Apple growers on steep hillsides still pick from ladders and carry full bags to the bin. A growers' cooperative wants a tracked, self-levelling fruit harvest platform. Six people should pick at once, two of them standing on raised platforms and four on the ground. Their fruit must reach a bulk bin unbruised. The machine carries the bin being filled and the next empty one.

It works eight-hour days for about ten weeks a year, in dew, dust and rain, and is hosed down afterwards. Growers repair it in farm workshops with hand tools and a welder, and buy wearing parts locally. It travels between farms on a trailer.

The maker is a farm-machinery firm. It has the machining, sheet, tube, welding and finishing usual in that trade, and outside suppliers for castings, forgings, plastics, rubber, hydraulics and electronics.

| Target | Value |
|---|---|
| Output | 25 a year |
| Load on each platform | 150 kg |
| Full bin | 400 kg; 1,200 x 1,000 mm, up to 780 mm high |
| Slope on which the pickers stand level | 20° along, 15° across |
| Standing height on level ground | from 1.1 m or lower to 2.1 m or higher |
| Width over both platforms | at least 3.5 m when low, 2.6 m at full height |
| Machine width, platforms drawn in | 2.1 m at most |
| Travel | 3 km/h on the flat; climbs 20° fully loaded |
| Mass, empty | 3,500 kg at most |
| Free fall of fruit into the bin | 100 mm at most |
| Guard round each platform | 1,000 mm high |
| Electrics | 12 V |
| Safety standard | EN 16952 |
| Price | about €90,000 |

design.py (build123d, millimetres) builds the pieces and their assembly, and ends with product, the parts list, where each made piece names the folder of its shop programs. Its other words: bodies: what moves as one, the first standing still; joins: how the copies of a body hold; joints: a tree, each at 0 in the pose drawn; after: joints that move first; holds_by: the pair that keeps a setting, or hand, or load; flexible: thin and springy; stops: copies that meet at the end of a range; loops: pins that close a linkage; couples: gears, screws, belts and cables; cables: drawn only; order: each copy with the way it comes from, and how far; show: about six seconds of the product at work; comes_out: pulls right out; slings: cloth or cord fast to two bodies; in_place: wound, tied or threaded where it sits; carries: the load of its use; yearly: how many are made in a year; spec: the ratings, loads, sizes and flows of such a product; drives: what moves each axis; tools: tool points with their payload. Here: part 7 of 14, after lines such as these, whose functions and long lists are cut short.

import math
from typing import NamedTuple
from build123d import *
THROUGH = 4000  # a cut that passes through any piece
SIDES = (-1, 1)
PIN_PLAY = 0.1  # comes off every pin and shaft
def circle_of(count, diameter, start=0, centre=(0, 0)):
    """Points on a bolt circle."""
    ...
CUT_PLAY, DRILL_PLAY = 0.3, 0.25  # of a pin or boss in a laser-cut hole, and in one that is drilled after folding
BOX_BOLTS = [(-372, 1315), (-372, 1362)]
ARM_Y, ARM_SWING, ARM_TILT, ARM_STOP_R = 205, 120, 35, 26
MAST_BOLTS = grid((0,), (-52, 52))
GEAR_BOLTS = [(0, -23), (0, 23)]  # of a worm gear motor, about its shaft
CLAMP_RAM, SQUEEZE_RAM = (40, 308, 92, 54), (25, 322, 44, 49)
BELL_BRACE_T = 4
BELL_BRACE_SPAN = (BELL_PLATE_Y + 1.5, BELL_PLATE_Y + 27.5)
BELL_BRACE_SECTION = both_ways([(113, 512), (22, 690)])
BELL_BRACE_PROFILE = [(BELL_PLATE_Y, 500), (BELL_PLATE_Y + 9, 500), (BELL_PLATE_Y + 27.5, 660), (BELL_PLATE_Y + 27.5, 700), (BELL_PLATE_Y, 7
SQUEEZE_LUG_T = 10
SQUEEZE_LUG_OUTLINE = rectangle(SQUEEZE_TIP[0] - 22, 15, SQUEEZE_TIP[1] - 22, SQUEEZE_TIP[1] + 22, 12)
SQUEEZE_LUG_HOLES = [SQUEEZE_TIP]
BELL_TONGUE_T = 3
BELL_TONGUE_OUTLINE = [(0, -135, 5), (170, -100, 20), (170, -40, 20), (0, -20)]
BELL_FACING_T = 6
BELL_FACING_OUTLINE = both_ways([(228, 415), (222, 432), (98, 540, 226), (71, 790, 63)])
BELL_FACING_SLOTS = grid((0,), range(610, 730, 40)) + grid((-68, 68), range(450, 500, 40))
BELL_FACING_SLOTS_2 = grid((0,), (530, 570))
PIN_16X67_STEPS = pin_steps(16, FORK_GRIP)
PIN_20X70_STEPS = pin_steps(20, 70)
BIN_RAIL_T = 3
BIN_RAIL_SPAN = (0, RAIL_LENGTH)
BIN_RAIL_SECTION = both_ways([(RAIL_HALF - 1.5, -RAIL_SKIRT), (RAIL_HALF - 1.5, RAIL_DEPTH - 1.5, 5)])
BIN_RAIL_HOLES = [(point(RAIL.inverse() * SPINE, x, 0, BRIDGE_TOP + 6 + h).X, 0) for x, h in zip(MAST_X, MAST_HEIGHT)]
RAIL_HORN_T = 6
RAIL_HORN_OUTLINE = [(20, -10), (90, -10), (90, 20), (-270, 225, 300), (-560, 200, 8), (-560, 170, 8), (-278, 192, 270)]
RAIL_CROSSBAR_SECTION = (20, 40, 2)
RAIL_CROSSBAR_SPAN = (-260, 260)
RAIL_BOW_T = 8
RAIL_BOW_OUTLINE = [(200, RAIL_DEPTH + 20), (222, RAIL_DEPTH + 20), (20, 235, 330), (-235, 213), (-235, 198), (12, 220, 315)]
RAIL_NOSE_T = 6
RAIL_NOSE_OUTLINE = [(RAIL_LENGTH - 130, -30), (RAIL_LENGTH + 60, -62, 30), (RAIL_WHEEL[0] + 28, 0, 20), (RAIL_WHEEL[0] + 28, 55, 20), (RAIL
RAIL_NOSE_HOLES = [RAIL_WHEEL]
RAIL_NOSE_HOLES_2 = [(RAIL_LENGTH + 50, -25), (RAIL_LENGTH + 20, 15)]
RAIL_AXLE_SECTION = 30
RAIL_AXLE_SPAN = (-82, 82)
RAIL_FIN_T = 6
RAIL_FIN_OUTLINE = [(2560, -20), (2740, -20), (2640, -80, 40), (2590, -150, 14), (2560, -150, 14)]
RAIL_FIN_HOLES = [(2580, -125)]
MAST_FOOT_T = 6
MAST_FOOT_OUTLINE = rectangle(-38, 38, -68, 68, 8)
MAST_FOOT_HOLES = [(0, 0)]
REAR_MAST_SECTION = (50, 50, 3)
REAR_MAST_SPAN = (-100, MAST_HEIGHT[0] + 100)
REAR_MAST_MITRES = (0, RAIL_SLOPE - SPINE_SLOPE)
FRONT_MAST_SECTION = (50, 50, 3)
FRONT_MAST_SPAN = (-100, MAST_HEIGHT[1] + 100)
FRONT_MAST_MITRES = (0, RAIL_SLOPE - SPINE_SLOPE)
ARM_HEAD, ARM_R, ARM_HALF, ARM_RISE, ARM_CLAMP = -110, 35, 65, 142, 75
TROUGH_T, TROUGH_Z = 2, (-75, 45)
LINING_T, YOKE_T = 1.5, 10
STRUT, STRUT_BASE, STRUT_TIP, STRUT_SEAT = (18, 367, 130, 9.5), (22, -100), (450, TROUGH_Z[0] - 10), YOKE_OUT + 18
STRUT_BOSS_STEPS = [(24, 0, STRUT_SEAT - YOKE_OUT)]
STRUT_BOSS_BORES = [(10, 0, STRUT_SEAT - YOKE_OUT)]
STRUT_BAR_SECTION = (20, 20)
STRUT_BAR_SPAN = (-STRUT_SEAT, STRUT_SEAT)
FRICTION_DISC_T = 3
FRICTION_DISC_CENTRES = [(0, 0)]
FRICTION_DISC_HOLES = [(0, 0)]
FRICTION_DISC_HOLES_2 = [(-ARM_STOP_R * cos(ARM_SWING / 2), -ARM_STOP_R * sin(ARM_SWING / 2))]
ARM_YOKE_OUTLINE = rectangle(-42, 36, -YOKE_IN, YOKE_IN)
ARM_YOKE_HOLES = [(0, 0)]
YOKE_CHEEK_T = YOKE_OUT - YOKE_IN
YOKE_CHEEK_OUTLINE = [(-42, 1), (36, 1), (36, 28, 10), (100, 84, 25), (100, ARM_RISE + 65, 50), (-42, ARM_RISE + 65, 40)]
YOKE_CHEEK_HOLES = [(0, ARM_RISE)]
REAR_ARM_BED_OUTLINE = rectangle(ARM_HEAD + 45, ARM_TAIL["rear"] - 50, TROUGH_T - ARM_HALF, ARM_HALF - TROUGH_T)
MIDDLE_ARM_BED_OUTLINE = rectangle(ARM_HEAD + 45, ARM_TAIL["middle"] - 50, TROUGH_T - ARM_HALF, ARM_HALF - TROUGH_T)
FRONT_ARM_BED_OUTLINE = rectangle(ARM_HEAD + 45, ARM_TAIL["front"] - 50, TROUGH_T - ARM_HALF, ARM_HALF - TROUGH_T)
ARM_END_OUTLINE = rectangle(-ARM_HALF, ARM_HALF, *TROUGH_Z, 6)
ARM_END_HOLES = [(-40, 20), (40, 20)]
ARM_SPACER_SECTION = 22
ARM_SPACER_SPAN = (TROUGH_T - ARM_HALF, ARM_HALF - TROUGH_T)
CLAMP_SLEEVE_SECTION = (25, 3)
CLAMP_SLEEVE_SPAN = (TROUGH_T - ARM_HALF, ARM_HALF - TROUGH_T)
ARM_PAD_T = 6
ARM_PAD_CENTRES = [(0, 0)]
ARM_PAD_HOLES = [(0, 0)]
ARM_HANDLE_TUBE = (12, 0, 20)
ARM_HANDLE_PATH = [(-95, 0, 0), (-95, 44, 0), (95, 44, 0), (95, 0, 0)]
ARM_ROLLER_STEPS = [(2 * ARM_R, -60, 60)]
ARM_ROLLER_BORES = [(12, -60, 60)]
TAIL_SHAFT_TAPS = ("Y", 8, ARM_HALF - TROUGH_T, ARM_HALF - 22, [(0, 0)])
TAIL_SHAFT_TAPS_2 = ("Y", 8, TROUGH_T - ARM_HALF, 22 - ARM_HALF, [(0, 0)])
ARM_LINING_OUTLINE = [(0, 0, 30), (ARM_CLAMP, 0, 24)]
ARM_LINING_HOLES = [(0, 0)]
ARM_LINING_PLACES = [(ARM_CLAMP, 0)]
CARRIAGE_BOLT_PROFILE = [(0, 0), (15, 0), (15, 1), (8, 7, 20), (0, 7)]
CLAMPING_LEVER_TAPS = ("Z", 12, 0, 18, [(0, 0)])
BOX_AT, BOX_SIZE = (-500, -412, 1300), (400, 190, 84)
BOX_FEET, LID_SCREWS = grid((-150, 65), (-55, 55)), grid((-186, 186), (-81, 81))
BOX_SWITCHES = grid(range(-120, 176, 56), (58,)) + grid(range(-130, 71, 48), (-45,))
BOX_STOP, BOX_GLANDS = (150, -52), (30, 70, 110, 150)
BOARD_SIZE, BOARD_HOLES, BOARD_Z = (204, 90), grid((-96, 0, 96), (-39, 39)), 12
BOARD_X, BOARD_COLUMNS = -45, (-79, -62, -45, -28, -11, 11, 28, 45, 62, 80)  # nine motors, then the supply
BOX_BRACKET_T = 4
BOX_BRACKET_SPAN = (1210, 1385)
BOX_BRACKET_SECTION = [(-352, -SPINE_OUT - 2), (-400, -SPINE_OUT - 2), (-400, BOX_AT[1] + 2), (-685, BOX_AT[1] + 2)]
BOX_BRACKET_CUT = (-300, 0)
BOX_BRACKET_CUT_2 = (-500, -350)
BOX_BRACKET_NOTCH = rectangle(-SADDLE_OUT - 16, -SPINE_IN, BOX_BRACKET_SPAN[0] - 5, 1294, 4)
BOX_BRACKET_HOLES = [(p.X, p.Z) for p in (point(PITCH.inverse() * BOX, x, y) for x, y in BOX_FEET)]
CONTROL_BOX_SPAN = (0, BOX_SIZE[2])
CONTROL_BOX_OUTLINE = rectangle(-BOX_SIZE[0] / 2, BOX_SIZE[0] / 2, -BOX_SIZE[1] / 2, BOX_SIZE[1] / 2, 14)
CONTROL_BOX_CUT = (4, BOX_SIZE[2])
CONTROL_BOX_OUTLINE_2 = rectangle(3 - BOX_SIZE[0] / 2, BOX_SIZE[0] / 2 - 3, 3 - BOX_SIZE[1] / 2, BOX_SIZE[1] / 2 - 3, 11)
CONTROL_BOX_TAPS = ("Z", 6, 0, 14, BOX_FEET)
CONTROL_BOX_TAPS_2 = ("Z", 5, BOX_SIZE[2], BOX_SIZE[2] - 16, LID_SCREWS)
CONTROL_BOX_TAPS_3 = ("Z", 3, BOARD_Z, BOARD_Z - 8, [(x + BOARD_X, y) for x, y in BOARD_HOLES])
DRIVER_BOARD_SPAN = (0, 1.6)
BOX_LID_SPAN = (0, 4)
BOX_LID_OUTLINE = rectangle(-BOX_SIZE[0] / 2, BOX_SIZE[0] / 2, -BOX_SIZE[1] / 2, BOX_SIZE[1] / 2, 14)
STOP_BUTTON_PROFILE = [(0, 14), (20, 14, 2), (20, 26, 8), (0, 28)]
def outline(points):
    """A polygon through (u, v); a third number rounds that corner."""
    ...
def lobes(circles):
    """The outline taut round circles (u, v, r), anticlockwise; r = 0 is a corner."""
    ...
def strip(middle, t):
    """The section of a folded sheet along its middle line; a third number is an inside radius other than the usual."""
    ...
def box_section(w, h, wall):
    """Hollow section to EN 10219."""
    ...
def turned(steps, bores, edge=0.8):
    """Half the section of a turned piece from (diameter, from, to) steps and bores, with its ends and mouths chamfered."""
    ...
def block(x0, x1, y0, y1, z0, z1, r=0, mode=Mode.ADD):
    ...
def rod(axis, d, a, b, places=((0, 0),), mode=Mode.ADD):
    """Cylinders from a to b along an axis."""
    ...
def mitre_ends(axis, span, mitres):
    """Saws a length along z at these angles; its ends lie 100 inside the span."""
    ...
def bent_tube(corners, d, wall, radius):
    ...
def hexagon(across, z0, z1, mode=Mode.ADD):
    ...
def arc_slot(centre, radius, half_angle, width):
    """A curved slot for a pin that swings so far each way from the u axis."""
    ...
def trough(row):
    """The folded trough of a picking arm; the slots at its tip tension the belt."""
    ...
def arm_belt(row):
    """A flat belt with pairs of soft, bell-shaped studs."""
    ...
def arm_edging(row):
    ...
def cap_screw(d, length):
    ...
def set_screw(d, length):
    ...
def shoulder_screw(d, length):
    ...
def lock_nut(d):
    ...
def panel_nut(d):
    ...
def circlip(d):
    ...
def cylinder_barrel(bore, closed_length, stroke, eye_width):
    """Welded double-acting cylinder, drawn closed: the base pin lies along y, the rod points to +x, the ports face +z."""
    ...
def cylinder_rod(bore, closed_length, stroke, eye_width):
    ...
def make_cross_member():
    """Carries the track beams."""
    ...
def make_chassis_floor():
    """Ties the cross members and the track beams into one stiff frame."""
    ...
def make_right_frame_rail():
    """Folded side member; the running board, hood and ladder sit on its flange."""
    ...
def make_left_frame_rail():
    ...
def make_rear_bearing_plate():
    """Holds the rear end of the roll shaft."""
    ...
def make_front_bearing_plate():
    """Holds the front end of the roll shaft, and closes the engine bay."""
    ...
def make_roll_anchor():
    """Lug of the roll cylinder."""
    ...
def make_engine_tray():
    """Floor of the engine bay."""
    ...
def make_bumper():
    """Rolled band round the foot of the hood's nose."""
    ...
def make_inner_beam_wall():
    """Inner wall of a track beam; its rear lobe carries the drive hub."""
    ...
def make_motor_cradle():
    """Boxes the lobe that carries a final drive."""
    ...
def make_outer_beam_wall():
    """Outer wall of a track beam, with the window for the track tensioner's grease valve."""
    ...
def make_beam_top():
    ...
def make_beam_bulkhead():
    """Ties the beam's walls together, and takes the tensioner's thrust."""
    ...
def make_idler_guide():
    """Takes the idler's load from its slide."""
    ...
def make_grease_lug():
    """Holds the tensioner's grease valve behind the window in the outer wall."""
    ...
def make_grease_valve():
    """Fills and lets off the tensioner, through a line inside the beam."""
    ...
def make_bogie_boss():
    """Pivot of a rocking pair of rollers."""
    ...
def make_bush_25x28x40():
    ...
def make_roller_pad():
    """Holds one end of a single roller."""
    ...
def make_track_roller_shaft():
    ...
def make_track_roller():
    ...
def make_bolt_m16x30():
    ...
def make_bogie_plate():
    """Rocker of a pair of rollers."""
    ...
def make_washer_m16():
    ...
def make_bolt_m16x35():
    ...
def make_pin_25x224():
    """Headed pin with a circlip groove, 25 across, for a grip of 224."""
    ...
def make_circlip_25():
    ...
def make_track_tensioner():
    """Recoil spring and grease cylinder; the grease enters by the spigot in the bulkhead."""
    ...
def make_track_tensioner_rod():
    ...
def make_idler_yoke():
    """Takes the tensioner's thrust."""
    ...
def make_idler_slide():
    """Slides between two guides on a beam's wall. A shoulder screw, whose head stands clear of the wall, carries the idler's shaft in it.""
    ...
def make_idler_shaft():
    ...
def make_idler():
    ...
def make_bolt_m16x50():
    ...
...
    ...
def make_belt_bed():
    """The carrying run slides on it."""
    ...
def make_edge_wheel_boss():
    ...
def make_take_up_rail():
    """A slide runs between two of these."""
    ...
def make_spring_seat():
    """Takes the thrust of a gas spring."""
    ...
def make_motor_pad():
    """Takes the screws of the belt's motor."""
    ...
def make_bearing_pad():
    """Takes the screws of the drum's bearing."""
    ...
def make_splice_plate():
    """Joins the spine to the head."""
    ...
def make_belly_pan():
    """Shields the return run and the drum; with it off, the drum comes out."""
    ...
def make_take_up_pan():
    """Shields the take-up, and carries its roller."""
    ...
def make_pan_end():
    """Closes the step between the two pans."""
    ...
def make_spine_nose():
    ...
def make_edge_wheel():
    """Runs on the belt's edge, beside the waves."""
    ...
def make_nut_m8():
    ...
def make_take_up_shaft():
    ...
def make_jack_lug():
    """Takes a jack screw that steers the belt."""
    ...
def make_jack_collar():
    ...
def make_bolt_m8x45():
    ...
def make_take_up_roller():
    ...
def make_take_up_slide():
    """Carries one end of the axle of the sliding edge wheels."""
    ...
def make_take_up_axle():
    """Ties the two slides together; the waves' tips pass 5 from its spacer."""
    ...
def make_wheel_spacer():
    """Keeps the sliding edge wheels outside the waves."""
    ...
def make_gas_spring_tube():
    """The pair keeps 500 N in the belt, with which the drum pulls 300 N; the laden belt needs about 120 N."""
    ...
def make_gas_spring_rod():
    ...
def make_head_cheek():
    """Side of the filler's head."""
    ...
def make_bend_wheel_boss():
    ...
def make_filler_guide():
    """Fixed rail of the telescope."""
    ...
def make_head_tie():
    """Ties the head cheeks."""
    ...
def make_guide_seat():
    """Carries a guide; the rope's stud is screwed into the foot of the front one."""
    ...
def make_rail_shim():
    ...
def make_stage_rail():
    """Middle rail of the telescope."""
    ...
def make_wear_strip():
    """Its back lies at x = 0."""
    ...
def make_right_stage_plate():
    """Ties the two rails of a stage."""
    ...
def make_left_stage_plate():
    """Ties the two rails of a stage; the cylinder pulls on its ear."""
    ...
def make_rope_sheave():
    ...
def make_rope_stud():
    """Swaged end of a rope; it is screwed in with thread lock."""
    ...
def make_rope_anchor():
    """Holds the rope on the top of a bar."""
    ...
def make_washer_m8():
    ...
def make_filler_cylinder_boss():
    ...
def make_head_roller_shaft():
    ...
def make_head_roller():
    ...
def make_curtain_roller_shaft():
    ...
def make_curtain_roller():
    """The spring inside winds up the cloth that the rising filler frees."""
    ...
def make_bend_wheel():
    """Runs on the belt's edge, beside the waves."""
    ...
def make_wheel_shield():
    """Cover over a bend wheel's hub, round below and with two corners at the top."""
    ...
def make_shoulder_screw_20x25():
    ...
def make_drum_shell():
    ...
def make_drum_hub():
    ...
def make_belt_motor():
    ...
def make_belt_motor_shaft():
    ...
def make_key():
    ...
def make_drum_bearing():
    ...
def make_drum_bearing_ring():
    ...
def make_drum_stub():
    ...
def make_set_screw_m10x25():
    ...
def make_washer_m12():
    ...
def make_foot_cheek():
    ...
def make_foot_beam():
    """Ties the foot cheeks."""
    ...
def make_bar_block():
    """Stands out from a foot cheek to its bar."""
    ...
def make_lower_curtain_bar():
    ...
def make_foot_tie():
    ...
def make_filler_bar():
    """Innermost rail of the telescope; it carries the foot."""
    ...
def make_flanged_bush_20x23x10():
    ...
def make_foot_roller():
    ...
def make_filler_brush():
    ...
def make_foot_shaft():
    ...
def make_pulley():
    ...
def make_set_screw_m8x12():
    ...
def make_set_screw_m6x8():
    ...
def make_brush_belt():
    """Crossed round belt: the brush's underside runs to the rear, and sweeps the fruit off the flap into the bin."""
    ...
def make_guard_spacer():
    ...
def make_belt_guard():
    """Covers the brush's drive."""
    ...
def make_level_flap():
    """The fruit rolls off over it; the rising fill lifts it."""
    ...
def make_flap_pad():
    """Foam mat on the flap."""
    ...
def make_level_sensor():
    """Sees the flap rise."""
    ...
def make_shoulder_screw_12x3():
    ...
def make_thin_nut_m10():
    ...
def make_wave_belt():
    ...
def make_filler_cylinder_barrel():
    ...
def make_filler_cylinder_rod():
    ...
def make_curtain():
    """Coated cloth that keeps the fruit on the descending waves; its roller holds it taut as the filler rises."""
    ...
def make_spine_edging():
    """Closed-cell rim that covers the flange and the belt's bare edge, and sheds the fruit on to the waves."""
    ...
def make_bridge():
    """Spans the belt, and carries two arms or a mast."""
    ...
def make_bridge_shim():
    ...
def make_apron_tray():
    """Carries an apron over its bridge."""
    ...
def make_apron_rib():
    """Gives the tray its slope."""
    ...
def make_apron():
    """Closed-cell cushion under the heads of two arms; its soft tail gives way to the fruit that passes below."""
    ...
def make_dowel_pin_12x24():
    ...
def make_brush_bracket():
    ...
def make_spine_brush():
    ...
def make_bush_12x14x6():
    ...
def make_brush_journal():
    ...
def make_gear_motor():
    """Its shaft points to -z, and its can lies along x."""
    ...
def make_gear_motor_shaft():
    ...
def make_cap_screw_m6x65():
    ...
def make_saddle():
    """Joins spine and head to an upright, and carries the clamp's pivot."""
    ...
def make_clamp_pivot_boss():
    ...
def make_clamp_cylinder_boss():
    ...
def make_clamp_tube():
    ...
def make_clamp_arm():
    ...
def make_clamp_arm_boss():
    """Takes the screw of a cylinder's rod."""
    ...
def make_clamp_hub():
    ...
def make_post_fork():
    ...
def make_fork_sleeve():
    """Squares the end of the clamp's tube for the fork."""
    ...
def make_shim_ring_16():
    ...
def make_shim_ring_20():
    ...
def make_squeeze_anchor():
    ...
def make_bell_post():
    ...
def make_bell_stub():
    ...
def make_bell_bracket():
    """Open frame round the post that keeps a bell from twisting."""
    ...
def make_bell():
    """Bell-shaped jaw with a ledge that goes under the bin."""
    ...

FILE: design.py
def make_bell_brace():
    """Tapered strip, bent to a V, that stiffens the back of a bell."""
    with BuildPart() as part:
        with BuildSketch(Plane.XZ.offset(-BELL_BRACE_SPAN[1])):
            add(strip(BELL_BRACE_SECTION, BELL_BRACE_T))
        extrude(amount=BELL_BRACE_SPAN[1] - BELL_BRACE_SPAN[0])
        with BuildSketch(Plane.YZ):
            add(outline(BELL_BRACE_PROFILE))
        extrude(amount=THROUGH, both=True, mode=Mode.INTERSECT)
    return part.part


def make_squeeze_lug():
    with BuildPart() as part:
        with BuildSketch(Plane.YZ):
            add(outline(SQUEEZE_LUG_OUTLINE))
            with Locations(*SQUEEZE_LUG_HOLES):
                Circle((20 + CUT_PLAY) / 2, mode=Mode.SUBTRACT)
        extrude(amount=SQUEEZE_LUG_T / 2, both=True)
    return part.part


def make_bell_tongue():
    """Leads the bin from the rail on to the ledge."""
    with BuildPart() as part:
        with BuildSketch(Plane.XY):
            add(outline(BELL_TONGUE_OUTLINE))
        extrude(amount=BELL_TONGUE_T / 2, both=True)
    return part.part


def make_bell_facing():
    """Grip pad, slotted into level ribs."""
    with BuildPart() as part:
        with BuildSketch(Plane.XZ):
            add(outline(BELL_FACING_OUTLINE))
            with Locations(*BELL_FACING_SLOTS):
                SlotOverall(120, 6, mode=Mode.SUBTRACT)
            with Locations(*BELL_FACING_SLOTS_2):
                SlotOverall(170, 6, mode=Mode.SUBTRACT)
        extrude(amount=BELL_FACING_T / 2, both=True)
    return part.part


def make_pin_16x67():
    """Headed pin with a circlip groove, 16 across, for a grip of 67."""
    with BuildPart() as part:
        with BuildSketch(Plane.XZ):
            add(turned(PIN_16X67_STEPS, []))
        revolve(axis=Axis.Z)
    return part.part


def make_pin_20x70():
    """Headed pin with a circlip groove, 20 across, for a grip of 70."""
    with BuildPart() as part:
        with BuildSketch(Plane.XZ):
            add(turned(PIN_20X70_STEPS, []))
        revolve(axis=Axis.Z)
    return part.part


def make_circlip_16():
    return circlip(16)


def make_circlip_20():
    return circlip(20)


def make_squeeze_cylinder_barrel():
    return cylinder_barrel(*SQUEEZE_RAM)


def make_squeeze_cylinder_rod():
    return cylinder_rod(*SQUEEZE_RAM)


def make_shoulder_screw_20x30():
    return shoulder_screw(20, 30)


def make_clamp_cylinder_barrel():
    return cylinder_barrel(*CLAMP_RAM)


def make_clamp_cylinder_rod():
    return cylinder_rod(*CLAMP_RAM)


def make_shoulder_screw_20x55():
    return shoulder_screw(20, 55)


def make_bin_rail():
    """The next empty bin slides along it to the clamp."""
    with BuildPart() as part:
        with BuildSketch(Plane.YZ.offset(BIN_RAIL_SPAN[0])):
            add(strip(BIN_RAIL_SECTION, BIN_RAIL_T))
        extrude(amount=BIN_RAIL_SPAN[1] - BIN_RAIL_SPAN[0])
        with BuildSketch(Plane.XY):
            with Locations(*BIN_RAIL_HOLES):  # vent the masts in the zinc bath
                Circle(20 / 2)
        extrude(amount=THROUGH, both=True, mode=Mode.SUBTRACT)
    return part.part


def make_rail_horn():
    """Curved runner that carries the bin over the filler's head."""
    with BuildPart() as part:
        with BuildSketch(Plane.XZ):
            add(outline(RAIL_HORN_OUTLINE))
        extrude(amount=RAIL_HORN_T / 2, both=True)
    return part.part


def make_rail_crossbar():
    """Keeps the bin from tipping off the rail."""
    with BuildPart() as part:
        with BuildSketch(Plane.ZX.offset(RAIL_CROSSBAR_SPAN[0])):
            add(box_section(*RAIL_CROSSBAR_SECTION))
        extrude(amount=RAIL_CROSSBAR_SPAN[1] - RAIL_CROSSBAR_SPAN[0])
    return part.part


def make_rail_bow():
    """Side runner from the crossbar up to the horn."""
    with BuildPart() as part:
        with BuildSketch(Plane.XZ):
            add(outline(RAIL_BOW_OUTLINE))
        extrude(amount=RAIL_BOW_T / 2, both=True)
    return part.part


def make_rail_nose():
    with BuildPart() as part:
        with BuildSketch(Plane.XZ):
            add(outline(RAIL_NOSE_OUTLINE))
            with Locations(*RAIL_NOSE_HOLES):
                Circle(30.3 / 2, mode=Mode.SUBTRACT)
            with Locations(*RAIL_NOSE_HOLES_2):
                Circle(14 / 2, mode=Mode.SUBTRACT)
        extrude(amount=RAIL_NOSE_T / 2, both=True)
    return part.part


def make_rail_axle():
    with BuildPart() as part:
        with BuildSketch(Plane.ZX.offset(RAIL_AXLE_SPAN[0])):
            Circle(RAIL_AXLE_SECTION / 2)
        extrude(amount=RAIL_AXLE_SPAN[1] - RAIL_AXLE_SPAN[0])
        rod("Y", 12, -82, -58, mode=Mode.SUBTRACT)
        rod("Y", 12, 58, 82, mode=Mode.SUBTRACT)
    return part.part


def make_rail_fin():
    """Stop for the front arms."""
    with BuildPart() as part:
        with BuildSketch(Plane.XZ):
            add(outline(RAIL_FIN_OUTLINE))
            with Locations(*RAIL_FIN_HOLES):
                Circle(14 / 2, mode=Mode.SUBTRACT)
        extrude(amount=RAIL_FIN_T / 2, both=True)
    return part.part


def make_mast_foot():
    with BuildPart() as part:
        with BuildSketch(Plane.XY):
            add(outline(MAST_FOOT_OUTLINE))
            with Locations(*MAST_BOLTS):
                Circle(11 / 2, mode=Mode.SUBTRACT)
            with Locations(*MAST_FOOT_HOLES):  # drains the mast in the zinc bath
                Circle(20 / 2, mode=Mode.SUBTRACT)
        extrude(amount=MAST_FOOT_T / 2, both=True)
    return part.part


def make_rear_mast():
    with BuildPart() as part:
        with BuildSketch(Plane.XY.offset(REAR_MAST_SPAN[0])):
            add(box_section(*REAR_MAST_SECTION))
        extrude(amount=REAR_MAST_SPAN[1] - REAR_MAST_SPAN[0])
        mitre_ends("Z", REAR_MAST_SPAN, REAR_MAST_MITRES)
    return part.part

def make_front_mast():
    with BuildPart() as part:
        with BuildSketch(Plane.XY.offset(FRONT_MAST_SPAN[0])):
            add(box_section(*FRONT_MAST_SECTION))
        extrude(amount=FRONT_MAST_SPAN[1] - FRONT_MAST_SPAN[0])
        mitre_ends("Z", FRONT_MAST_SPAN, FRONT_MAST_MITRES)
    return part.part


def make_rail_wheel():
    with BuildPart() as part:
        rod("Z", 160, 0, 36)
        rod("Z", 124, 0, 10, mode=Mode.SUBTRACT)
        rod("Z", 124, 26, 36, mode=Mode.SUBTRACT)
        rod("Z", 26, 0, 36, circle_of(6, 86), mode=Mode.SUBTRACT)
        rod("Z", 44, -1.7, 37.7)
        rod("Z", 16.1, -2, 38, mode=Mode.SUBTRACT)
    return part.part


def make_shoulder_screw_16x40():
    return shoulder_screw(16, 40)


def make_friction_disc():
    """Holds an arm's swing; the stop pin keeps it from turning."""
    with BuildPart() as part:
        with BuildSketch(Plane.XY):
            with Locations(*FRICTION_DISC_CENTRES):
                Circle(78 / 2)
            with Locations(*FRICTION_DISC_HOLES):
                Circle(16.3 / 2, mode=Mode.SUBTRACT)
            with Locations(*FRICTION_DISC_HOLES_2):
                Circle((12 + CUT_PLAY) / 2, mode=Mode.SUBTRACT)
        extrude(amount=FRICTION_DISC_T / 2, both=True)
    return part.part


def make_nut_m16():
    return lock_nut(16)


def make_arm_yoke():
    """Swivels on its bridge, between the ends of its curved slot."""
    with BuildPart() as part:
        with BuildSketch(Plane.XY):
            add(outline(ARM_YOKE_OUTLINE))
            with Locations(*ARM_YOKE_HOLES):
                Circle(16.3 / 2, mode=Mode.SUBTRACT)
            add(arc_slot((0, 0), ARM_STOP_R, ARM_SWING / 2, 12 + CUT_PLAY), rotation=180, mode=Mode.SUBTRACT)
        extrude(amount=YOKE_T / 2, both=True)
    return part.part


def make_yoke_cheek():
    """The arm is clamped in its curved slot."""
    with BuildPart() as part:
        with BuildSketch(Plane.XZ):
            add(outline(YOKE_CHEEK_OUTLINE))
            with Locations(*YOKE_CHEEK_HOLES):
                Circle((12 + CUT_PLAY) / 2, mode=Mode.SUBTRACT)
            add(arc_slot((0, ARM_RISE), ARM_CLAMP, ARM_TILT + 3.6, 12.6), mode=Mode.SUBTRACT)  # the bolt's square neck meets its ends
        extrude(amount=YOKE_CHEEK_T / 2, both=True)
    return part.part


def make_strut_boss():
    """Takes the foot of a gas spring."""
    with BuildPart() as part:
        with BuildSketch(Plane.XZ):
            add(turned(STRUT_BOSS_STEPS, STRUT_BOSS_BORES))
        revolve(axis=Axis.Z)
    return part.part


def make_strut_bar():
    """Lies across the underside of a long arm, and takes the heads of its gas springs."""
    with BuildPart() as part:
        with BuildSketch(Plane.ZX.offset(STRUT_BAR_SPAN[0])):
            Rectangle(*STRUT_BAR_SECTION)
        extrude(amount=STRUT_BAR_SPAN[1] - STRUT_BAR_SPAN[0])
        for s in SIDES:
            rod("Y", 10, s * STRUT_SEAT, s * (STRUT_SEAT - 24), mode=Mode.SUBTRACT)
    return part.part


def make_strut_tube():
    """Its eye lies along y, and its rod points to +x."""
    with BuildPart() as part:
        bore, closed_length, stroke, eye_width = STRUT
        rod("Y", 22, -eye_width / 2, eye_width / 2)
        rod("X", 8, 0, 20)
        rod("X", 22, 20, stroke + 130)
        rod("X", bore, 70, stroke + 100, mode=Mode.SUBTRACT)
        rod("X", 10.1, 70, stroke + 130, mode=Mode.SUBTRACT)
        rod("Y", 12.1, -eye_width / 2, eye_width / 2, mode=Mode.SUBTRACT)
    return part.part


def make_strut_rod():
    with BuildPart() as part:
        bore, closed_length, _, eye_width = STRUT
        rod("X", bore - PIN_PLAY, 70, 100)
        rod("X", 10, 70, closed_length - 16)
        rod("X", 8, closed_length - 16, closed_length)
        rod("Y", 22, -eye_width / 2, eye_width / 2, [(closed_length, 0)])
        rod("Y", 12.1, -eye_width / 2, eye_width / 2, [(closed_length, 0)], Mode.SUBTRACT)
    return part.part


def make_rear_trough():
    return trough("rear")


def make_rear_arm_bed():
    with BuildPart() as part:
        with BuildSketch(Plane.XY):
            add(outline(REAR_ARM_BED_OUTLINE))
        extrude(amount=TROUGH_T / 2, both=True)
    return part.part


def make_middle_trough():
    return trough("middle")


def make_middle_arm_bed():
    with BuildPart() as part:
        with BuildSketch(Plane.XY):
            add(outline(MIDDLE_ARM_BED_OUTLINE))
        extrude(amount=TROUGH_T / 2, both=True)
    return part.part


def make_front_trough():
    return trough("front")


def make_front_arm_bed():
    with BuildPart() as part:
        with BuildSketch(Plane.XY):
            add(outline(FRONT_ARM_BED_OUTLINE))
        extrude(amount=TROUGH_T / 2, both=True)
    return part.part


def make_arm_end():
    with BuildPart() as part:
        with BuildSketch(Plane.YZ):
            add(outline(ARM_END_OUTLINE))
            with Locations(*ARM_END_HOLES):
                Circle(8 / 2, mode=Mode.SUBTRACT)
        extrude(amount=TROUGH_T / 2, both=True)
    return part.part


def make_arm_spacer():
    """Takes the pivot screws."""
    with BuildPart() as part:
        with BuildSketch(Plane.ZX.offset(ARM_SPACER_SPAN[0])):
            Circle(ARM_SPACER_SECTION / 2)
        extrude(amount=ARM_SPACER_SPAN[1] - ARM_SPACER_SPAN[0])
        rod("Y", 10, TROUGH_T - ARM_HALF, 26 - ARM_HALF, mode=Mode.SUBTRACT)
        rod("Y", 10, ARM_HALF - 26, ARM_HALF - TROUGH_T, mode=Mode.SUBTRACT)
    return part.part


def make_clamp_sleeve():
    """Keeps the trough from being drawn in by the clamping bolt."""
    with BuildPart() as part:
        with BuildSketch(Plane.ZX.offset(CLAMP_SLEEVE_SPAN[0])):
            Circle(CLAMP_SLEEVE_SECTION[0] / 2)
            Circle(CLAMP_SLEEVE_SECTION[0] / 2 - CLAMP_SLEEVE_SECTION[1], mode=Mode.SUBTRACT)
        extrude(amount=CLAMP_SLEEVE_SPAN[1] - CLAMP_SLEEVE_SPAN[0])
    return part.part


def make_arm_pad():
    """Seat of the gear motor, or of its shaft's bush."""
    with BuildPart() as part:
        with BuildSketch(Plane.XZ):
            with Locations(*ARM_PAD_CENTRES):
                Circle(64 / 2)
            with Locations(*ARM_PAD_HOLES):
                Circle(14 / 2, mode=Mode.SUBTRACT)
            with Locations(*GEAR_BOLTS):
                Circle(6 / 2, mode=Mode.SUBTRACT)
        extrude(amount=ARM_PAD_T / 2, both=True)
    return part.part


def make_arm_handle():
    with BuildPart() as part:
        bent_tube(ARM_HANDLE_PATH, *ARM_HANDLE_TUBE)
    return part.part


def make_arm_roller():
    """Drives an arm's belt."""
    with BuildPart() as part:
        with BuildSketch(Plane.XZ):
            add(turned(ARM_ROLLER_STEPS, ARM_ROLLER_BORES))
        revolve(axis=Axis.Z)
        rod("X", 8, 0, ARM_R, [(0, 0)], mode=Mode.SUBTRACT)
    return part.part


def make_tail_shaft():
    with BuildPart() as part:
        rod("Y", 20, TROUGH_T - ARM_HALF, ARM_HALF - TROUGH_T)
        rod("Y", 32, -6, 6)
        rod(*TAIL_SHAFT_TAPS, mode=Mode.SUBTRACT)
        rod(*TAIL_SHAFT_TAPS_2, mode=Mode.SUBTRACT)
    return part.part


def make_tail_roller():
    with BuildPart() as part:
        rod("Y", 2 * ARM_R, -60, 60)
        rod("Y", 20.1, -60, 60, mode=Mode.SUBTRACT)
        rod("Y", 32.2, -6.1, 6.1, mode=Mode.SUBTRACT)
    return part.part


def make_rear_arm_belt():
    return arm_belt("rear")


def make_rear_arm_edging():
    return arm_edging("rear")


def make_middle_arm_belt():
    return arm_belt("middle")


def make_middle_arm_edging():
    return arm_edging("middle")


def make_front_arm_belt():
    return arm_belt("front")


def make_front_arm_edging():
    return arm_edging("front")


def make_arm_lining():
    """Holds an arm's tilt against a cheek of its yoke."""
    with BuildPart() as part:
        with BuildSketch(Plane.XZ):
            add(lobes(ARM_LINING_OUTLINE))
            with Locations(*ARM_LINING_HOLES):
                Circle(13 / 2, mode=Mode.SUBTRACT)
            with Locations(*ARM_LINING_PLACES):
                Rectangle(12.4, 12.4, mode=Mode.SUBTRACT)
        extrude(amount=LINING_T / 2, both=True)
    return part.part


def make_shoulder_screw_12x10():
    return shoulder_screw(12, 10)


def make_carriage_bolt():
    with BuildPart() as part:
        with BuildSketch(Plane.XZ):
            add(outline(CARRIAGE_BOLT_PROFILE))
        revolve(axis=Axis.Z)
        block(-6, 6, -6, 6, -8, 0)
        rod("Z", 12, -160, 0)
    return part.part


def make_clamping_lever():
    with BuildPart() as part:
        rod("Z", 21, 0, 8)
        rod("Z", 28, 7.5, 28)
        block(-120, 0, -7, 7, 16, 28, 3)
        rod(*CLAMPING_LEVER_TAPS, mode=Mode.SUBTRACT)
    return part.part


def make_set_screw_m8x20():
    return set_screw(8, 20)


def make_box_bracket():
    """Holds the control box clear of the clamp's cylinder."""
    with BuildPart() as part:
        with BuildSketch(Plane.XY.offset(BOX_BRACKET_SPAN[0])):
            add(strip(BOX_BRACKET_SECTION, BOX_BRACKET_T))
        extrude(amount=BOX_BRACKET_SPAN[1] - BOX_BRACKET_SPAN[0])
        with BuildSketch(Plane.XZ.offset(-BOX_BRACKET_CUT[1])):
            with Locations(*BOX_BOLTS):
                Circle(9 / 2)
        extrude(amount=BOX_BRACKET_CUT[1] - BOX_BRACKET_CUT[0], mode=Mode.SUBTRACT)
        with BuildSketch(Plane.XZ.offset(-BOX_BRACKET_CUT_2[1])):
            with Locations(*BOX_BRACKET_HOLES):
                Circle(6.6 / 2)
        extrude(amount=BOX_BRACKET_CUT_2[1] - BOX_BRACKET_CUT_2[0], mode=Mode.SUBTRACT)
        with BuildSketch(Plane.YZ):  # passes the saddle and its bolts
            add(outline(BOX_BRACKET_NOTCH))
        extrude(amount=THROUGH, both=True, mode=Mode.SUBTRACT)
    return part.part


def make_control_box():
    with BuildPart() as part:
        with BuildSketch(Plane.XY.offset(CONTROL_BOX_SPAN[0])):
            add(outline(CONTROL_BOX_OUTLINE))
        extrude(amount=CONTROL_BOX_SPAN[1] - CONTROL_BOX_SPAN[0])
        with BuildSketch(Plane.XY.offset(CONTROL_BOX_CUT[0])):
            add(outline(CONTROL_BOX_OUTLINE_2))
        extrude(amount=CONTROL_BOX_CUT[1] - CONTROL_BOX_CUT[0], mode=Mode.SUBTRACT)
        rod("Z", 24, 0, BOX_SIZE[2], LID_SCREWS)
        rod("Z", 8, 0, BOARD_Z, [(x + BOARD_X, y) for x, y in BOARD_HOLES])
        rod("Z", 14, 0, 17, BOX_FEET)  # blind, so that no screw passes the seal
        rod(*CONTROL_BOX_TAPS, mode=Mode.SUBTRACT)
        rod("Y", 20.2, -100, -85, [(x, 40) for x in BOX_GLANDS], mode=Mode.SUBTRACT)
        rod(*CONTROL_BOX_TAPS_2, mode=Mode.SUBTRACT)
        rod(*CONTROL_BOX_TAPS_3, mode=Mode.SUBTRACT)
    return part.part


def make_driver_board():
    """Switches the gear motors."""
    with BuildPart() as part:
        with BuildSketch(Plane.XY.offset(DRIVER_BOARD_SPAN[0])):
            Rectangle(*BOARD_SIZE)
        extrude(amount=DRIVER_BOARD_SPAN[1] - DRIVER_BOARD_SPAN[0])
        with BuildSketch(Plane.XY):
            with Locations(*BOARD_HOLES):
                Circle(3.2 / 2)
        extrude(amount=THROUGH, both=True, mode=Mode.SUBTRACT)
    return part.part


def make_cap_screw_m3x8():
    return cap_screw(3, 8)


def make_cable_gland():
    # Those that pass several cables have a multi-hole seal
    with BuildPart() as part:
        rod("Z", 20, -10, 0)
        hexagon(25, 0, 18)
        rod("Z", 22, 18, 27)
        rod("Z", 13, -10, 27, mode=Mode.SUBTRACT)
    return part.part


def make_panel_nut_m20x1_5():
    return panel_nut(20)


def make_box_lid():
    with BuildPart() as part:
        with BuildSketch(Plane.XY.offset(BOX_LID_SPAN[0])):
            add(outline(BOX_LID_OUTLINE))
        extrude(amount=BOX_LID_SPAN[1] - BOX_LID_SPAN[0])
        rod("Z", 12.2, 0, 4, BOX_SWITCHES, mode=Mode.SUBTRACT)
        rod("Z", 22.3, 0, 4, [BOX_STOP], mode=Mode.SUBTRACT)
        rod("Z", 5.5, 0, 4, LID_SCREWS, mode=Mode.SUBTRACT)
    return part.part


def make_toggle_switch():
    with BuildPart() as part:
        block(-14, 14, -8, 8, -30, -4)
        rod("Z", 12, -4, 8)
        rod("Z", 8, 8, 24)
    return part.part


def make_panel_nut_m12x1():
    return panel_nut(12)


def make_stop_button():
    with BuildPart() as part:
        block(-7.5, 7.5, -7.5, 7.5, -46, -14)
        rod("Z", 22, -14, 14)
        rod("Z", 30, 0, 8)
        with BuildSketch(Plane.XZ):
            add(outline(STOP_BUTTON_PROFILE))
        revolve(axis=Axis.Z)
    return part.part


def make_cap_screw_m5x16():
    return cap_screw(5, 16)


if __name__ == "__main__":
    cross_member = make_cross_member()
    chassis_floor = make_chassis_floor()
    right_frame_rail = make_right_frame_rail()
    left_frame_rail = make_left_frame_rail()
    rear_bearing_plate = make_rear_bearing_plate()
    front_bearing_plate = make_front_bearing_plate()
    roll_anchor = make_roll_anchor()
    engine_tray = make_engine_tray()
    bumper = make_bumper()
    inner_beam_wall = make_inner_beam_wall()
    motor_cradle = make_motor_cradle()
    outer_beam_wall = make_outer_beam_wall()
    beam_top = make_beam_top()
    beam_bulkhead = make_beam_bulkhead()
    idler_guide = make_idler_guide()
    grease_lug = make_grease_lug()
    grease_valve = make_grease_valve()
    bogie_boss = make_bogie_boss()
    bush_25x28x40 = make_bush_25x28x40()
    roller_pad = make_roller_pad()
    track_roller_shaft = make_track_roller_shaft()
    track_roller = make_track_roller()
    bolt_m16x30 = make_bolt_m16x30()
    bogie_plate = make_bogie_plate()
    washer_m16 = make_washer_m16()
    bolt_m16x35 = make_bolt_m16x35()
    pin_25x224 = make_pin_25x224()
    circlip_25 = make_circlip_25()
    track_tensioner = make_track_tensioner()
    track_tensioner_rod = make_track_tensioner_rod()
    idler_yoke = make_idler_yoke()
    idler_slide = make_idler_slide()
    idler_shaft = make_idler_shaft()
    idler = make_idler()
    bolt_m16x50 = make_bolt_m16x50()
    travel_motor = make_travel_motor()
    drive_hub = make_drive_hub()
    bolt_m12x30 = make_bolt_m12x30()
    sprocket = make_sprocket()
    cap_screw_m12x35 = make_cap_screw_m12x35()
    motor_guard = make_motor_guard()
    bolt_m8x20 = make_bolt_m8x20()
    rubber_track = make_rubber_track()
    right_running_board = make_right_running_board()
    left_running_board = make_left_running_board()
    step_piece = make_step()
    step_hanger = make_step_hanger()
    tank_cleat = make_tank_cleat()
    bolt_m10x20 = make_bolt_m10x20()
    foot_plate = make_foot_plate()
    foot_plate_edge = make_foot_plate_edge()
    foot_plate_bearer = make_foot_plate_bearer()
    ladder_stile = make_ladder_stile()
    ladder_rung = make_ladder_rung()
    ladder_top_rail = make_ladder_top_rail()
    rail_cap = make_rail_cap()
    engine = make_engine()
    pump_stack = make_pump_stack()
    cap_screw_m10x30 = make_cap_screw_m10x30()
    radiator = make_radiator()
    radiator_baffle = make_radiator_baffle()
    baffle_seal = make_baffle_seal()
    battery = make_battery()
    main_fuse = make_main_fuse()
    bolt_m8x16 = make_bolt_m8x16()
    oil_tank_shell = make_oil_tank_shell()
    oil_tank_end = make_oil_tank_end()
    oil_tank_lid = make_oil_tank_lid()
    oil_tank_stand = make_oil_tank_stand()
    oil_tank_rib = make_oil_tank_rib()
    oil_tank_leg = make_oil_tank_leg()
    suction_spigot = make_suction_spigot()
    drain_boss = make_drain_boss()
    drain_plug = make_drain_plug()
    return_filter = make_return_filter()
    oil_filler = make_oil_filler()
    bolt_m6x16 = make_bolt_m6x16()
    travel_valve = make_travel_valve()
    fuel_tank = make_fuel_tank()
    fuel_cap = make_fuel_cap()
    fuel_outlet = make_fuel_outlet()
    tank_strap = make_tank_strap()
    rear_hood_band = make_rear_hood_band()
    hood_back = make_hood_back()
    hood_cover = make_hood_cover()
    hood_hatch = make_hood_hatch()
    hose_grommet = make_hose_grommet()
    hood_nose = make_hood_nose()
    nose_runner = make_nose_runner()
    latch_base = make_latch_base()
    latch_lever = make_latch_lever()
    latch_keeper = make_latch_keeper()
    hood_hoop = make_hood_hoop()
    nut_m5 = make_nut_m5()
    tapping_screw_4_8x13 = make_tapping_screw_4_8x13()
    door = make_door()
    hour_meter = make_hour_meter()
    panel_nut_m52x1_5 = make_panel_nut_m52x1_5()
    battery_isolator = make_battery_isolator()
    panel_nut_m22x1_5 = make_panel_nut_m22x1_5()
    door_catch = make_door_catch()
    lock_plug = make_lock_plug()
    door_cam = make_door_cam()
    button_screw_m5x8 = make_button_screw_m5x8()
    panel_nut_m19x1 = make_panel_nut_m19x1()
    hinge_leaf = make_hinge_leaf()
    hinge_flap = make_hinge_flap()
    roll_beam = make_roll_beam()
    roll_beam_end = make_roll_beam_end()
    roll_boss = make_roll_boss()
    pitch_ear = make_pitch_ear()
    ear_floor = make_ear_floor()
    ear_roof = make_ear_roof()
    pitch_tube = make_pitch_tube()
    pitch_anchor_stub = make_pitch_anchor_stub()
    pitch_anchor = make_pitch_anchor()
    hose_arm_cheek = make_hose_arm_cheek()
    hose_arm_tie = make_hose_arm_tie()
    hose_arm_web = make_hose_arm_web()
    roll_lug = make_roll_lug()
    flanged_bush_40x46x50 = make_flanged_bush_40x46x50()
    roll_shaft = make_roll_shaft()
    shaft_cap = make_shaft_cap()
    bolt_m12x25 = make_bolt_m12x25()
    roll_cylinder_barrel = make_roll_cylinder_barrel()
    roll_cylinder_rod = make_roll_cylinder_rod()
    pin_35x71 = make_pin_35x71()
    circlip_35 = make_circlip_35()
    upright = make_upright()
    frame_tie = make_frame_tie()
    valve_plate = make_valve_plate()
    pitch_lug = make_pitch_lug()
    carrier_cylinder_lug = make_carrier_cylinder_lug()
    carrier_pivot_lug = make_carrier_pivot_lug()
    pitch_pivot_lug = make_pitch_pivot_lug()
    swing_anchor = make_swing_anchor()
    lower_outrigger = make_lower_outrigger()
    upper_outrigger = make_upper_outrigger()
    outrigger_web = make_outrigger_web()
    outrigger_gusset = make_outrigger_gusset()
    upright_rib = make_upright_rib()
    pitch_shaft = make_pitch_shaft()
    valve_bank = make_valve_bank()
    controller = make_controller()
    inclinometer = make_inclinometer()
    cap_screw_m6x12 = make_cap_screw_m6x12()
    pitch_cylinder_barrel = make_pitch_cylinder_barrel()
    pitch_cylinder_rod = make_pitch_cylinder_rod()
    carrier_cheek = make_carrier_cheek()
    carrier_sole = make_carrier_sole()
    link_boss = make_link_boss()
    carrier_tie = make_carrier_tie()
    ring_plate = make_ring_plate()
    bush_25x28x84 = make_bush_25x28x84()
    slew_drive = make_slew_drive()
    slew_ring = make_slew_ring()
    bolt_m12x35 = make_bolt_m12x35()
    turntable_disc = make_turntable_disc()
    fork_tie = make_fork_tie()
    fork = make_fork()
    bin_stop = make_bin_stop()
    carrier_pin = make_carrier_pin()
    pin_cap = make_pin_cap()
    carrier_cylinder_barrel = make_carrier_cylinder_barrel()
    carrier_cylinder_rod = make_carrier_cylinder_rod()
    pin_25x58 = make_pin_25x58()
    king_tube = make_king_tube()
    post_cheek = make_post_cheek()
    swing_lever = make_swing_lever()
    king_pin = make_king_pin()
    swing_cylinder_barrel = make_swing_cylinder_barrel()
    swing_cylinder_rod = make_swing_cylinder_rod()
    lower_link = make_lower_link()
    hose_guard = make_hose_guard()
    closing_plate = make_closing_plate()
    knuckle_cheek = make_knuckle_cheek()
    knuckle_back = make_knuckle_back()
    knuckle_foot = make_knuckle_foot()
    knuckle_head = make_knuckle_head()
    strap_post = make_strap_post()
    knuckle_strap = make_knuckle_strap()
    elbow_strap = make_elbow_strap()
    link_pin = make_link_pin()
    lower_lift_cylinder_barrel = make_lower_lift_cylinder_barrel()
    lower_lift_cylinder_rod = make_lower_lift_cylinder_rod()
    pin_25x82 = make_pin_25x82()
    elbow_web = make_elbow_web()
    elbow_cheek = make_elbow_cheek()
    elbow_front = make_elbow_front()
    elbow_anchor = make_elbow_anchor()
    elbow_cylinder_barrel = make_elbow_cylinder_barrel()

    elbow_cylinder_rod = make_elbow_cylinder_rod()
    pin_25x105 = make_pin_25x105()
    pin_25x100 = make_pin_25x100()
    upper_link = make_upper_link()
    deck_floor = make_deck_floor()
    deck_rim = make_deck_rim()
    deck_sill = make_deck_sill()
    deck_joist = make_deck_joist()
    rear_deck_post = make_rear_deck_post()
    front_deck_post = make_front_deck_post()
    deck_rail = make_deck_rail()
    toe_board = make_toe_board()
    deck_cheek = make_deck_cheek()
    deck_bracket_back = make_deck_bracket_back()
    left_guard_rail = make_left_guard_rail()
    right_guard_rail = make_right_guard_rail()
    toe_rail = make_toe_rail()
    knee_rail = make_knee_rail()
    toe_band = make_toe_band()
    guard_lug = make_guard_lug()
    console_tray = make_console_tray()
    bolt_m10x55 = make_bolt_m10x55()
    nut_m10 = make_nut_m10()
    console = make_console()
    upper_lift_cylinder_barrel = make_upper_lift_cylinder_barrel()
    upper_lift_cylinder_rod = make_upper_lift_cylinder_rod()
    left_spine_side = make_left_spine_side()
    right_spine_side = make_right_spine_side()
    nut_plate = make_nut_plate()
    belt_bed = make_belt_bed()
    edge_wheel_boss = make_edge_wheel_boss()
    take_up_rail = make_take_up_rail()
    spring_seat = make_spring_seat()
    motor_pad = make_motor_pad()
    bearing_pad = make_bearing_pad()
    splice_plate = make_splice_plate()
    belly_pan = make_belly_pan()
    take_up_pan = make_take_up_pan()
    pan_end = make_pan_end()
    spine_nose = make_spine_nose()
    edge_wheel = make_edge_wheel()
    nut_m8 = make_nut_m8()
    take_up_shaft = make_take_up_shaft()
    jack_lug = make_jack_lug()
    jack_collar = make_jack_collar()
    bolt_m8x45 = make_bolt_m8x45()
    take_up_roller = make_take_up_roller()
    take_up_slide = make_take_up_slide()
    take_up_axle = make_take_up_axle()
    wheel_spacer = make_wheel_spacer()
    gas_spring_tube = make_gas_spring_tube()
    gas_spring_rod = make_gas_spring_rod()
    head_cheek = make_head_cheek()
    bend_wheel_boss = make_bend_wheel_boss()
    filler_guide = make_filler_guide()
    head_tie = make_head_tie()
    guide_seat = make_guide_seat()
    rail_shim = make_rail_shim()
    stage_rail = make_stage_rail()
    wear_strip = make_wear_strip()
    right_stage_plate = make_right_stage_plate()
    left_stage_plate = make_left_stage_plate()
    rope_sheave = make_rope_sheave()
    rope_stud = make_rope_stud()
    rope_anchor = make_rope_anchor()
    washer_m8 = make_washer_m8()
    filler_cylinder_boss = make_filler_cylinder_boss()
    head_roller_shaft = make_head_roller_shaft()
    head_roller = make_head_roller()
    curtain_roller_shaft = make_curtain_roller_shaft()
    curtain_roller = make_curtain_roller()
    bend_wheel = make_bend_wheel()
    wheel_shield = make_wheel_shield()
    shoulder_screw_20x25 = make_shoulder_screw_20x25()
    drum_shell = make_drum_shell()
    drum_hub = make_drum_hub()
    belt_motor = make_belt_motor()
    belt_motor_shaft = make_belt_motor_shaft()
    key = make_key()
    drum_bearing = make_drum_bearing()
    drum_bearing_ring = make_drum_bearing_ring()
    drum_stub = make_drum_stub()
    set_screw_m10x25 = make_set_screw_m10x25()
    washer_m12 = make_washer_m12()
    foot_cheek = make_foot_cheek()
    foot_beam = make_foot_beam()
    bar_block = make_bar_block()
    lower_curtain_bar = make_lower_curtain_bar()
    foot_tie = make_foot_tie()
    filler_bar = make_filler_bar()
    flanged_bush_20x23x10 = make_flanged_bush_20x23x10()
    foot_roller = make_foot_roller()
    filler_brush = make_filler_brush()
    foot_shaft = make_foot_shaft()
    pulley = make_pulley()
    set_screw_m8x12 = make_set_screw_m8x12()
    set_screw_m6x8 = make_set_screw_m6x8()
    brush_belt = make_brush_belt()
    guard_spacer = make_guard_spacer()
    belt_guard = make_belt_guard()
    level_flap = make_level_flap()
    flap_pad = make_flap_pad()
    level_sensor = make_level_sensor()
    shoulder_screw_12x3 = make_shoulder_screw_12x3()
    thin_nut_m10 = make_thin_nut_m10()
    wave_belt = make_wave_belt()
    filler_cylinder_barrel = make_filler_cylinder_barrel()
    filler_cylinder_rod = make_filler_cylinder_rod()
    curtain = make_curtain()
    spine_edging = make_spine_edging()
    bridge = make_bridge()
    bridge_shim = make_bridge_shim()
    apron_tray = make_apron_tray()
    apron_rib = make_apron_rib()
    apron = make_apron()
    dowel_pin_12x24 = make_dowel_pin_12x24()
    brush_bracket = make_brush_bracket()
    spine_brush = make_spine_brush()
    bush_12x14x6 = make_bush_12x14x6()
    brush_journal = make_brush_journal()
    gear_motor = make_gear_motor()
    gear_motor_shaft = make_gear_motor_shaft()
    cap_screw_m6x65 = make_cap_screw_m6x65()
    saddle = make_saddle()
    clamp_pivot_boss = make_clamp_pivot_boss()
    clamp_cylinder_boss = make_clamp_cylinder_boss()
    clamp_tube = make_clamp_tube()
    clamp_arm = make_clamp_arm()
    clamp_arm_boss = make_clamp_arm_boss()
    clamp_hub = make_clamp_hub()
    post_fork = make_post_fork()
    fork_sleeve = make_fork_sleeve()
    shim_ring_16 = make_shim_ring_16()
    shim_ring_20 = make_shim_ring_20()
    squeeze_anchor = make_squeeze_anchor()
    bell_post = make_bell_post()
    bell_stub = make_bell_stub()
    bell_bracket = make_bell_bracket()
    bell = make_bell()
    bell_brace = make_bell_brace()
    squeeze_lug = make_squeeze_lug()
    bell_tongue = make_bell_tongue()
    bell_facing = make_bell_facing()
    pin_16x67 = make_pin_16x67()
    pin_20x70 = make_pin_20x70()
    circlip_16 = make_circlip_16()
    circlip_20 = make_circlip_20()
    squeeze_cylinder_barrel = make_squeeze_cylinder_barrel()
    squeeze_cylinder_rod = make_squeeze_cylinder_rod()
    shoulder_screw_20x30 = make_shoulder_screw_20x30()
    clamp_cylinder_barrel = make_clamp_cylinder_barrel()
    clamp_cylinder_rod = make_clamp_cylinder_rod()
    shoulder_screw_20x55 = make_shoulder_screw_20x55()
    bin_rail = make_bin_rail()
    rail_horn = make_rail_horn()
    rail_crossbar = make_rail_crossbar()
    rail_bow = make_rail_bow()
    rail_nose = make_rail_nose()
    rail_axle = make_rail_axle()
    rail_fin = make_rail_fin()
    mast_foot = make_mast_foot()
    rear_mast = make_rear_mast()
    front_mast = make_front_mast()
    rail_wheel = make_rail_wheel()
    shoulder_screw_16x40 = make_shoulder_screw_16x40()
    friction_disc = make_friction_disc()
    nut_m16 = make_nut_m16()
    arm_yoke = make_arm_yoke()
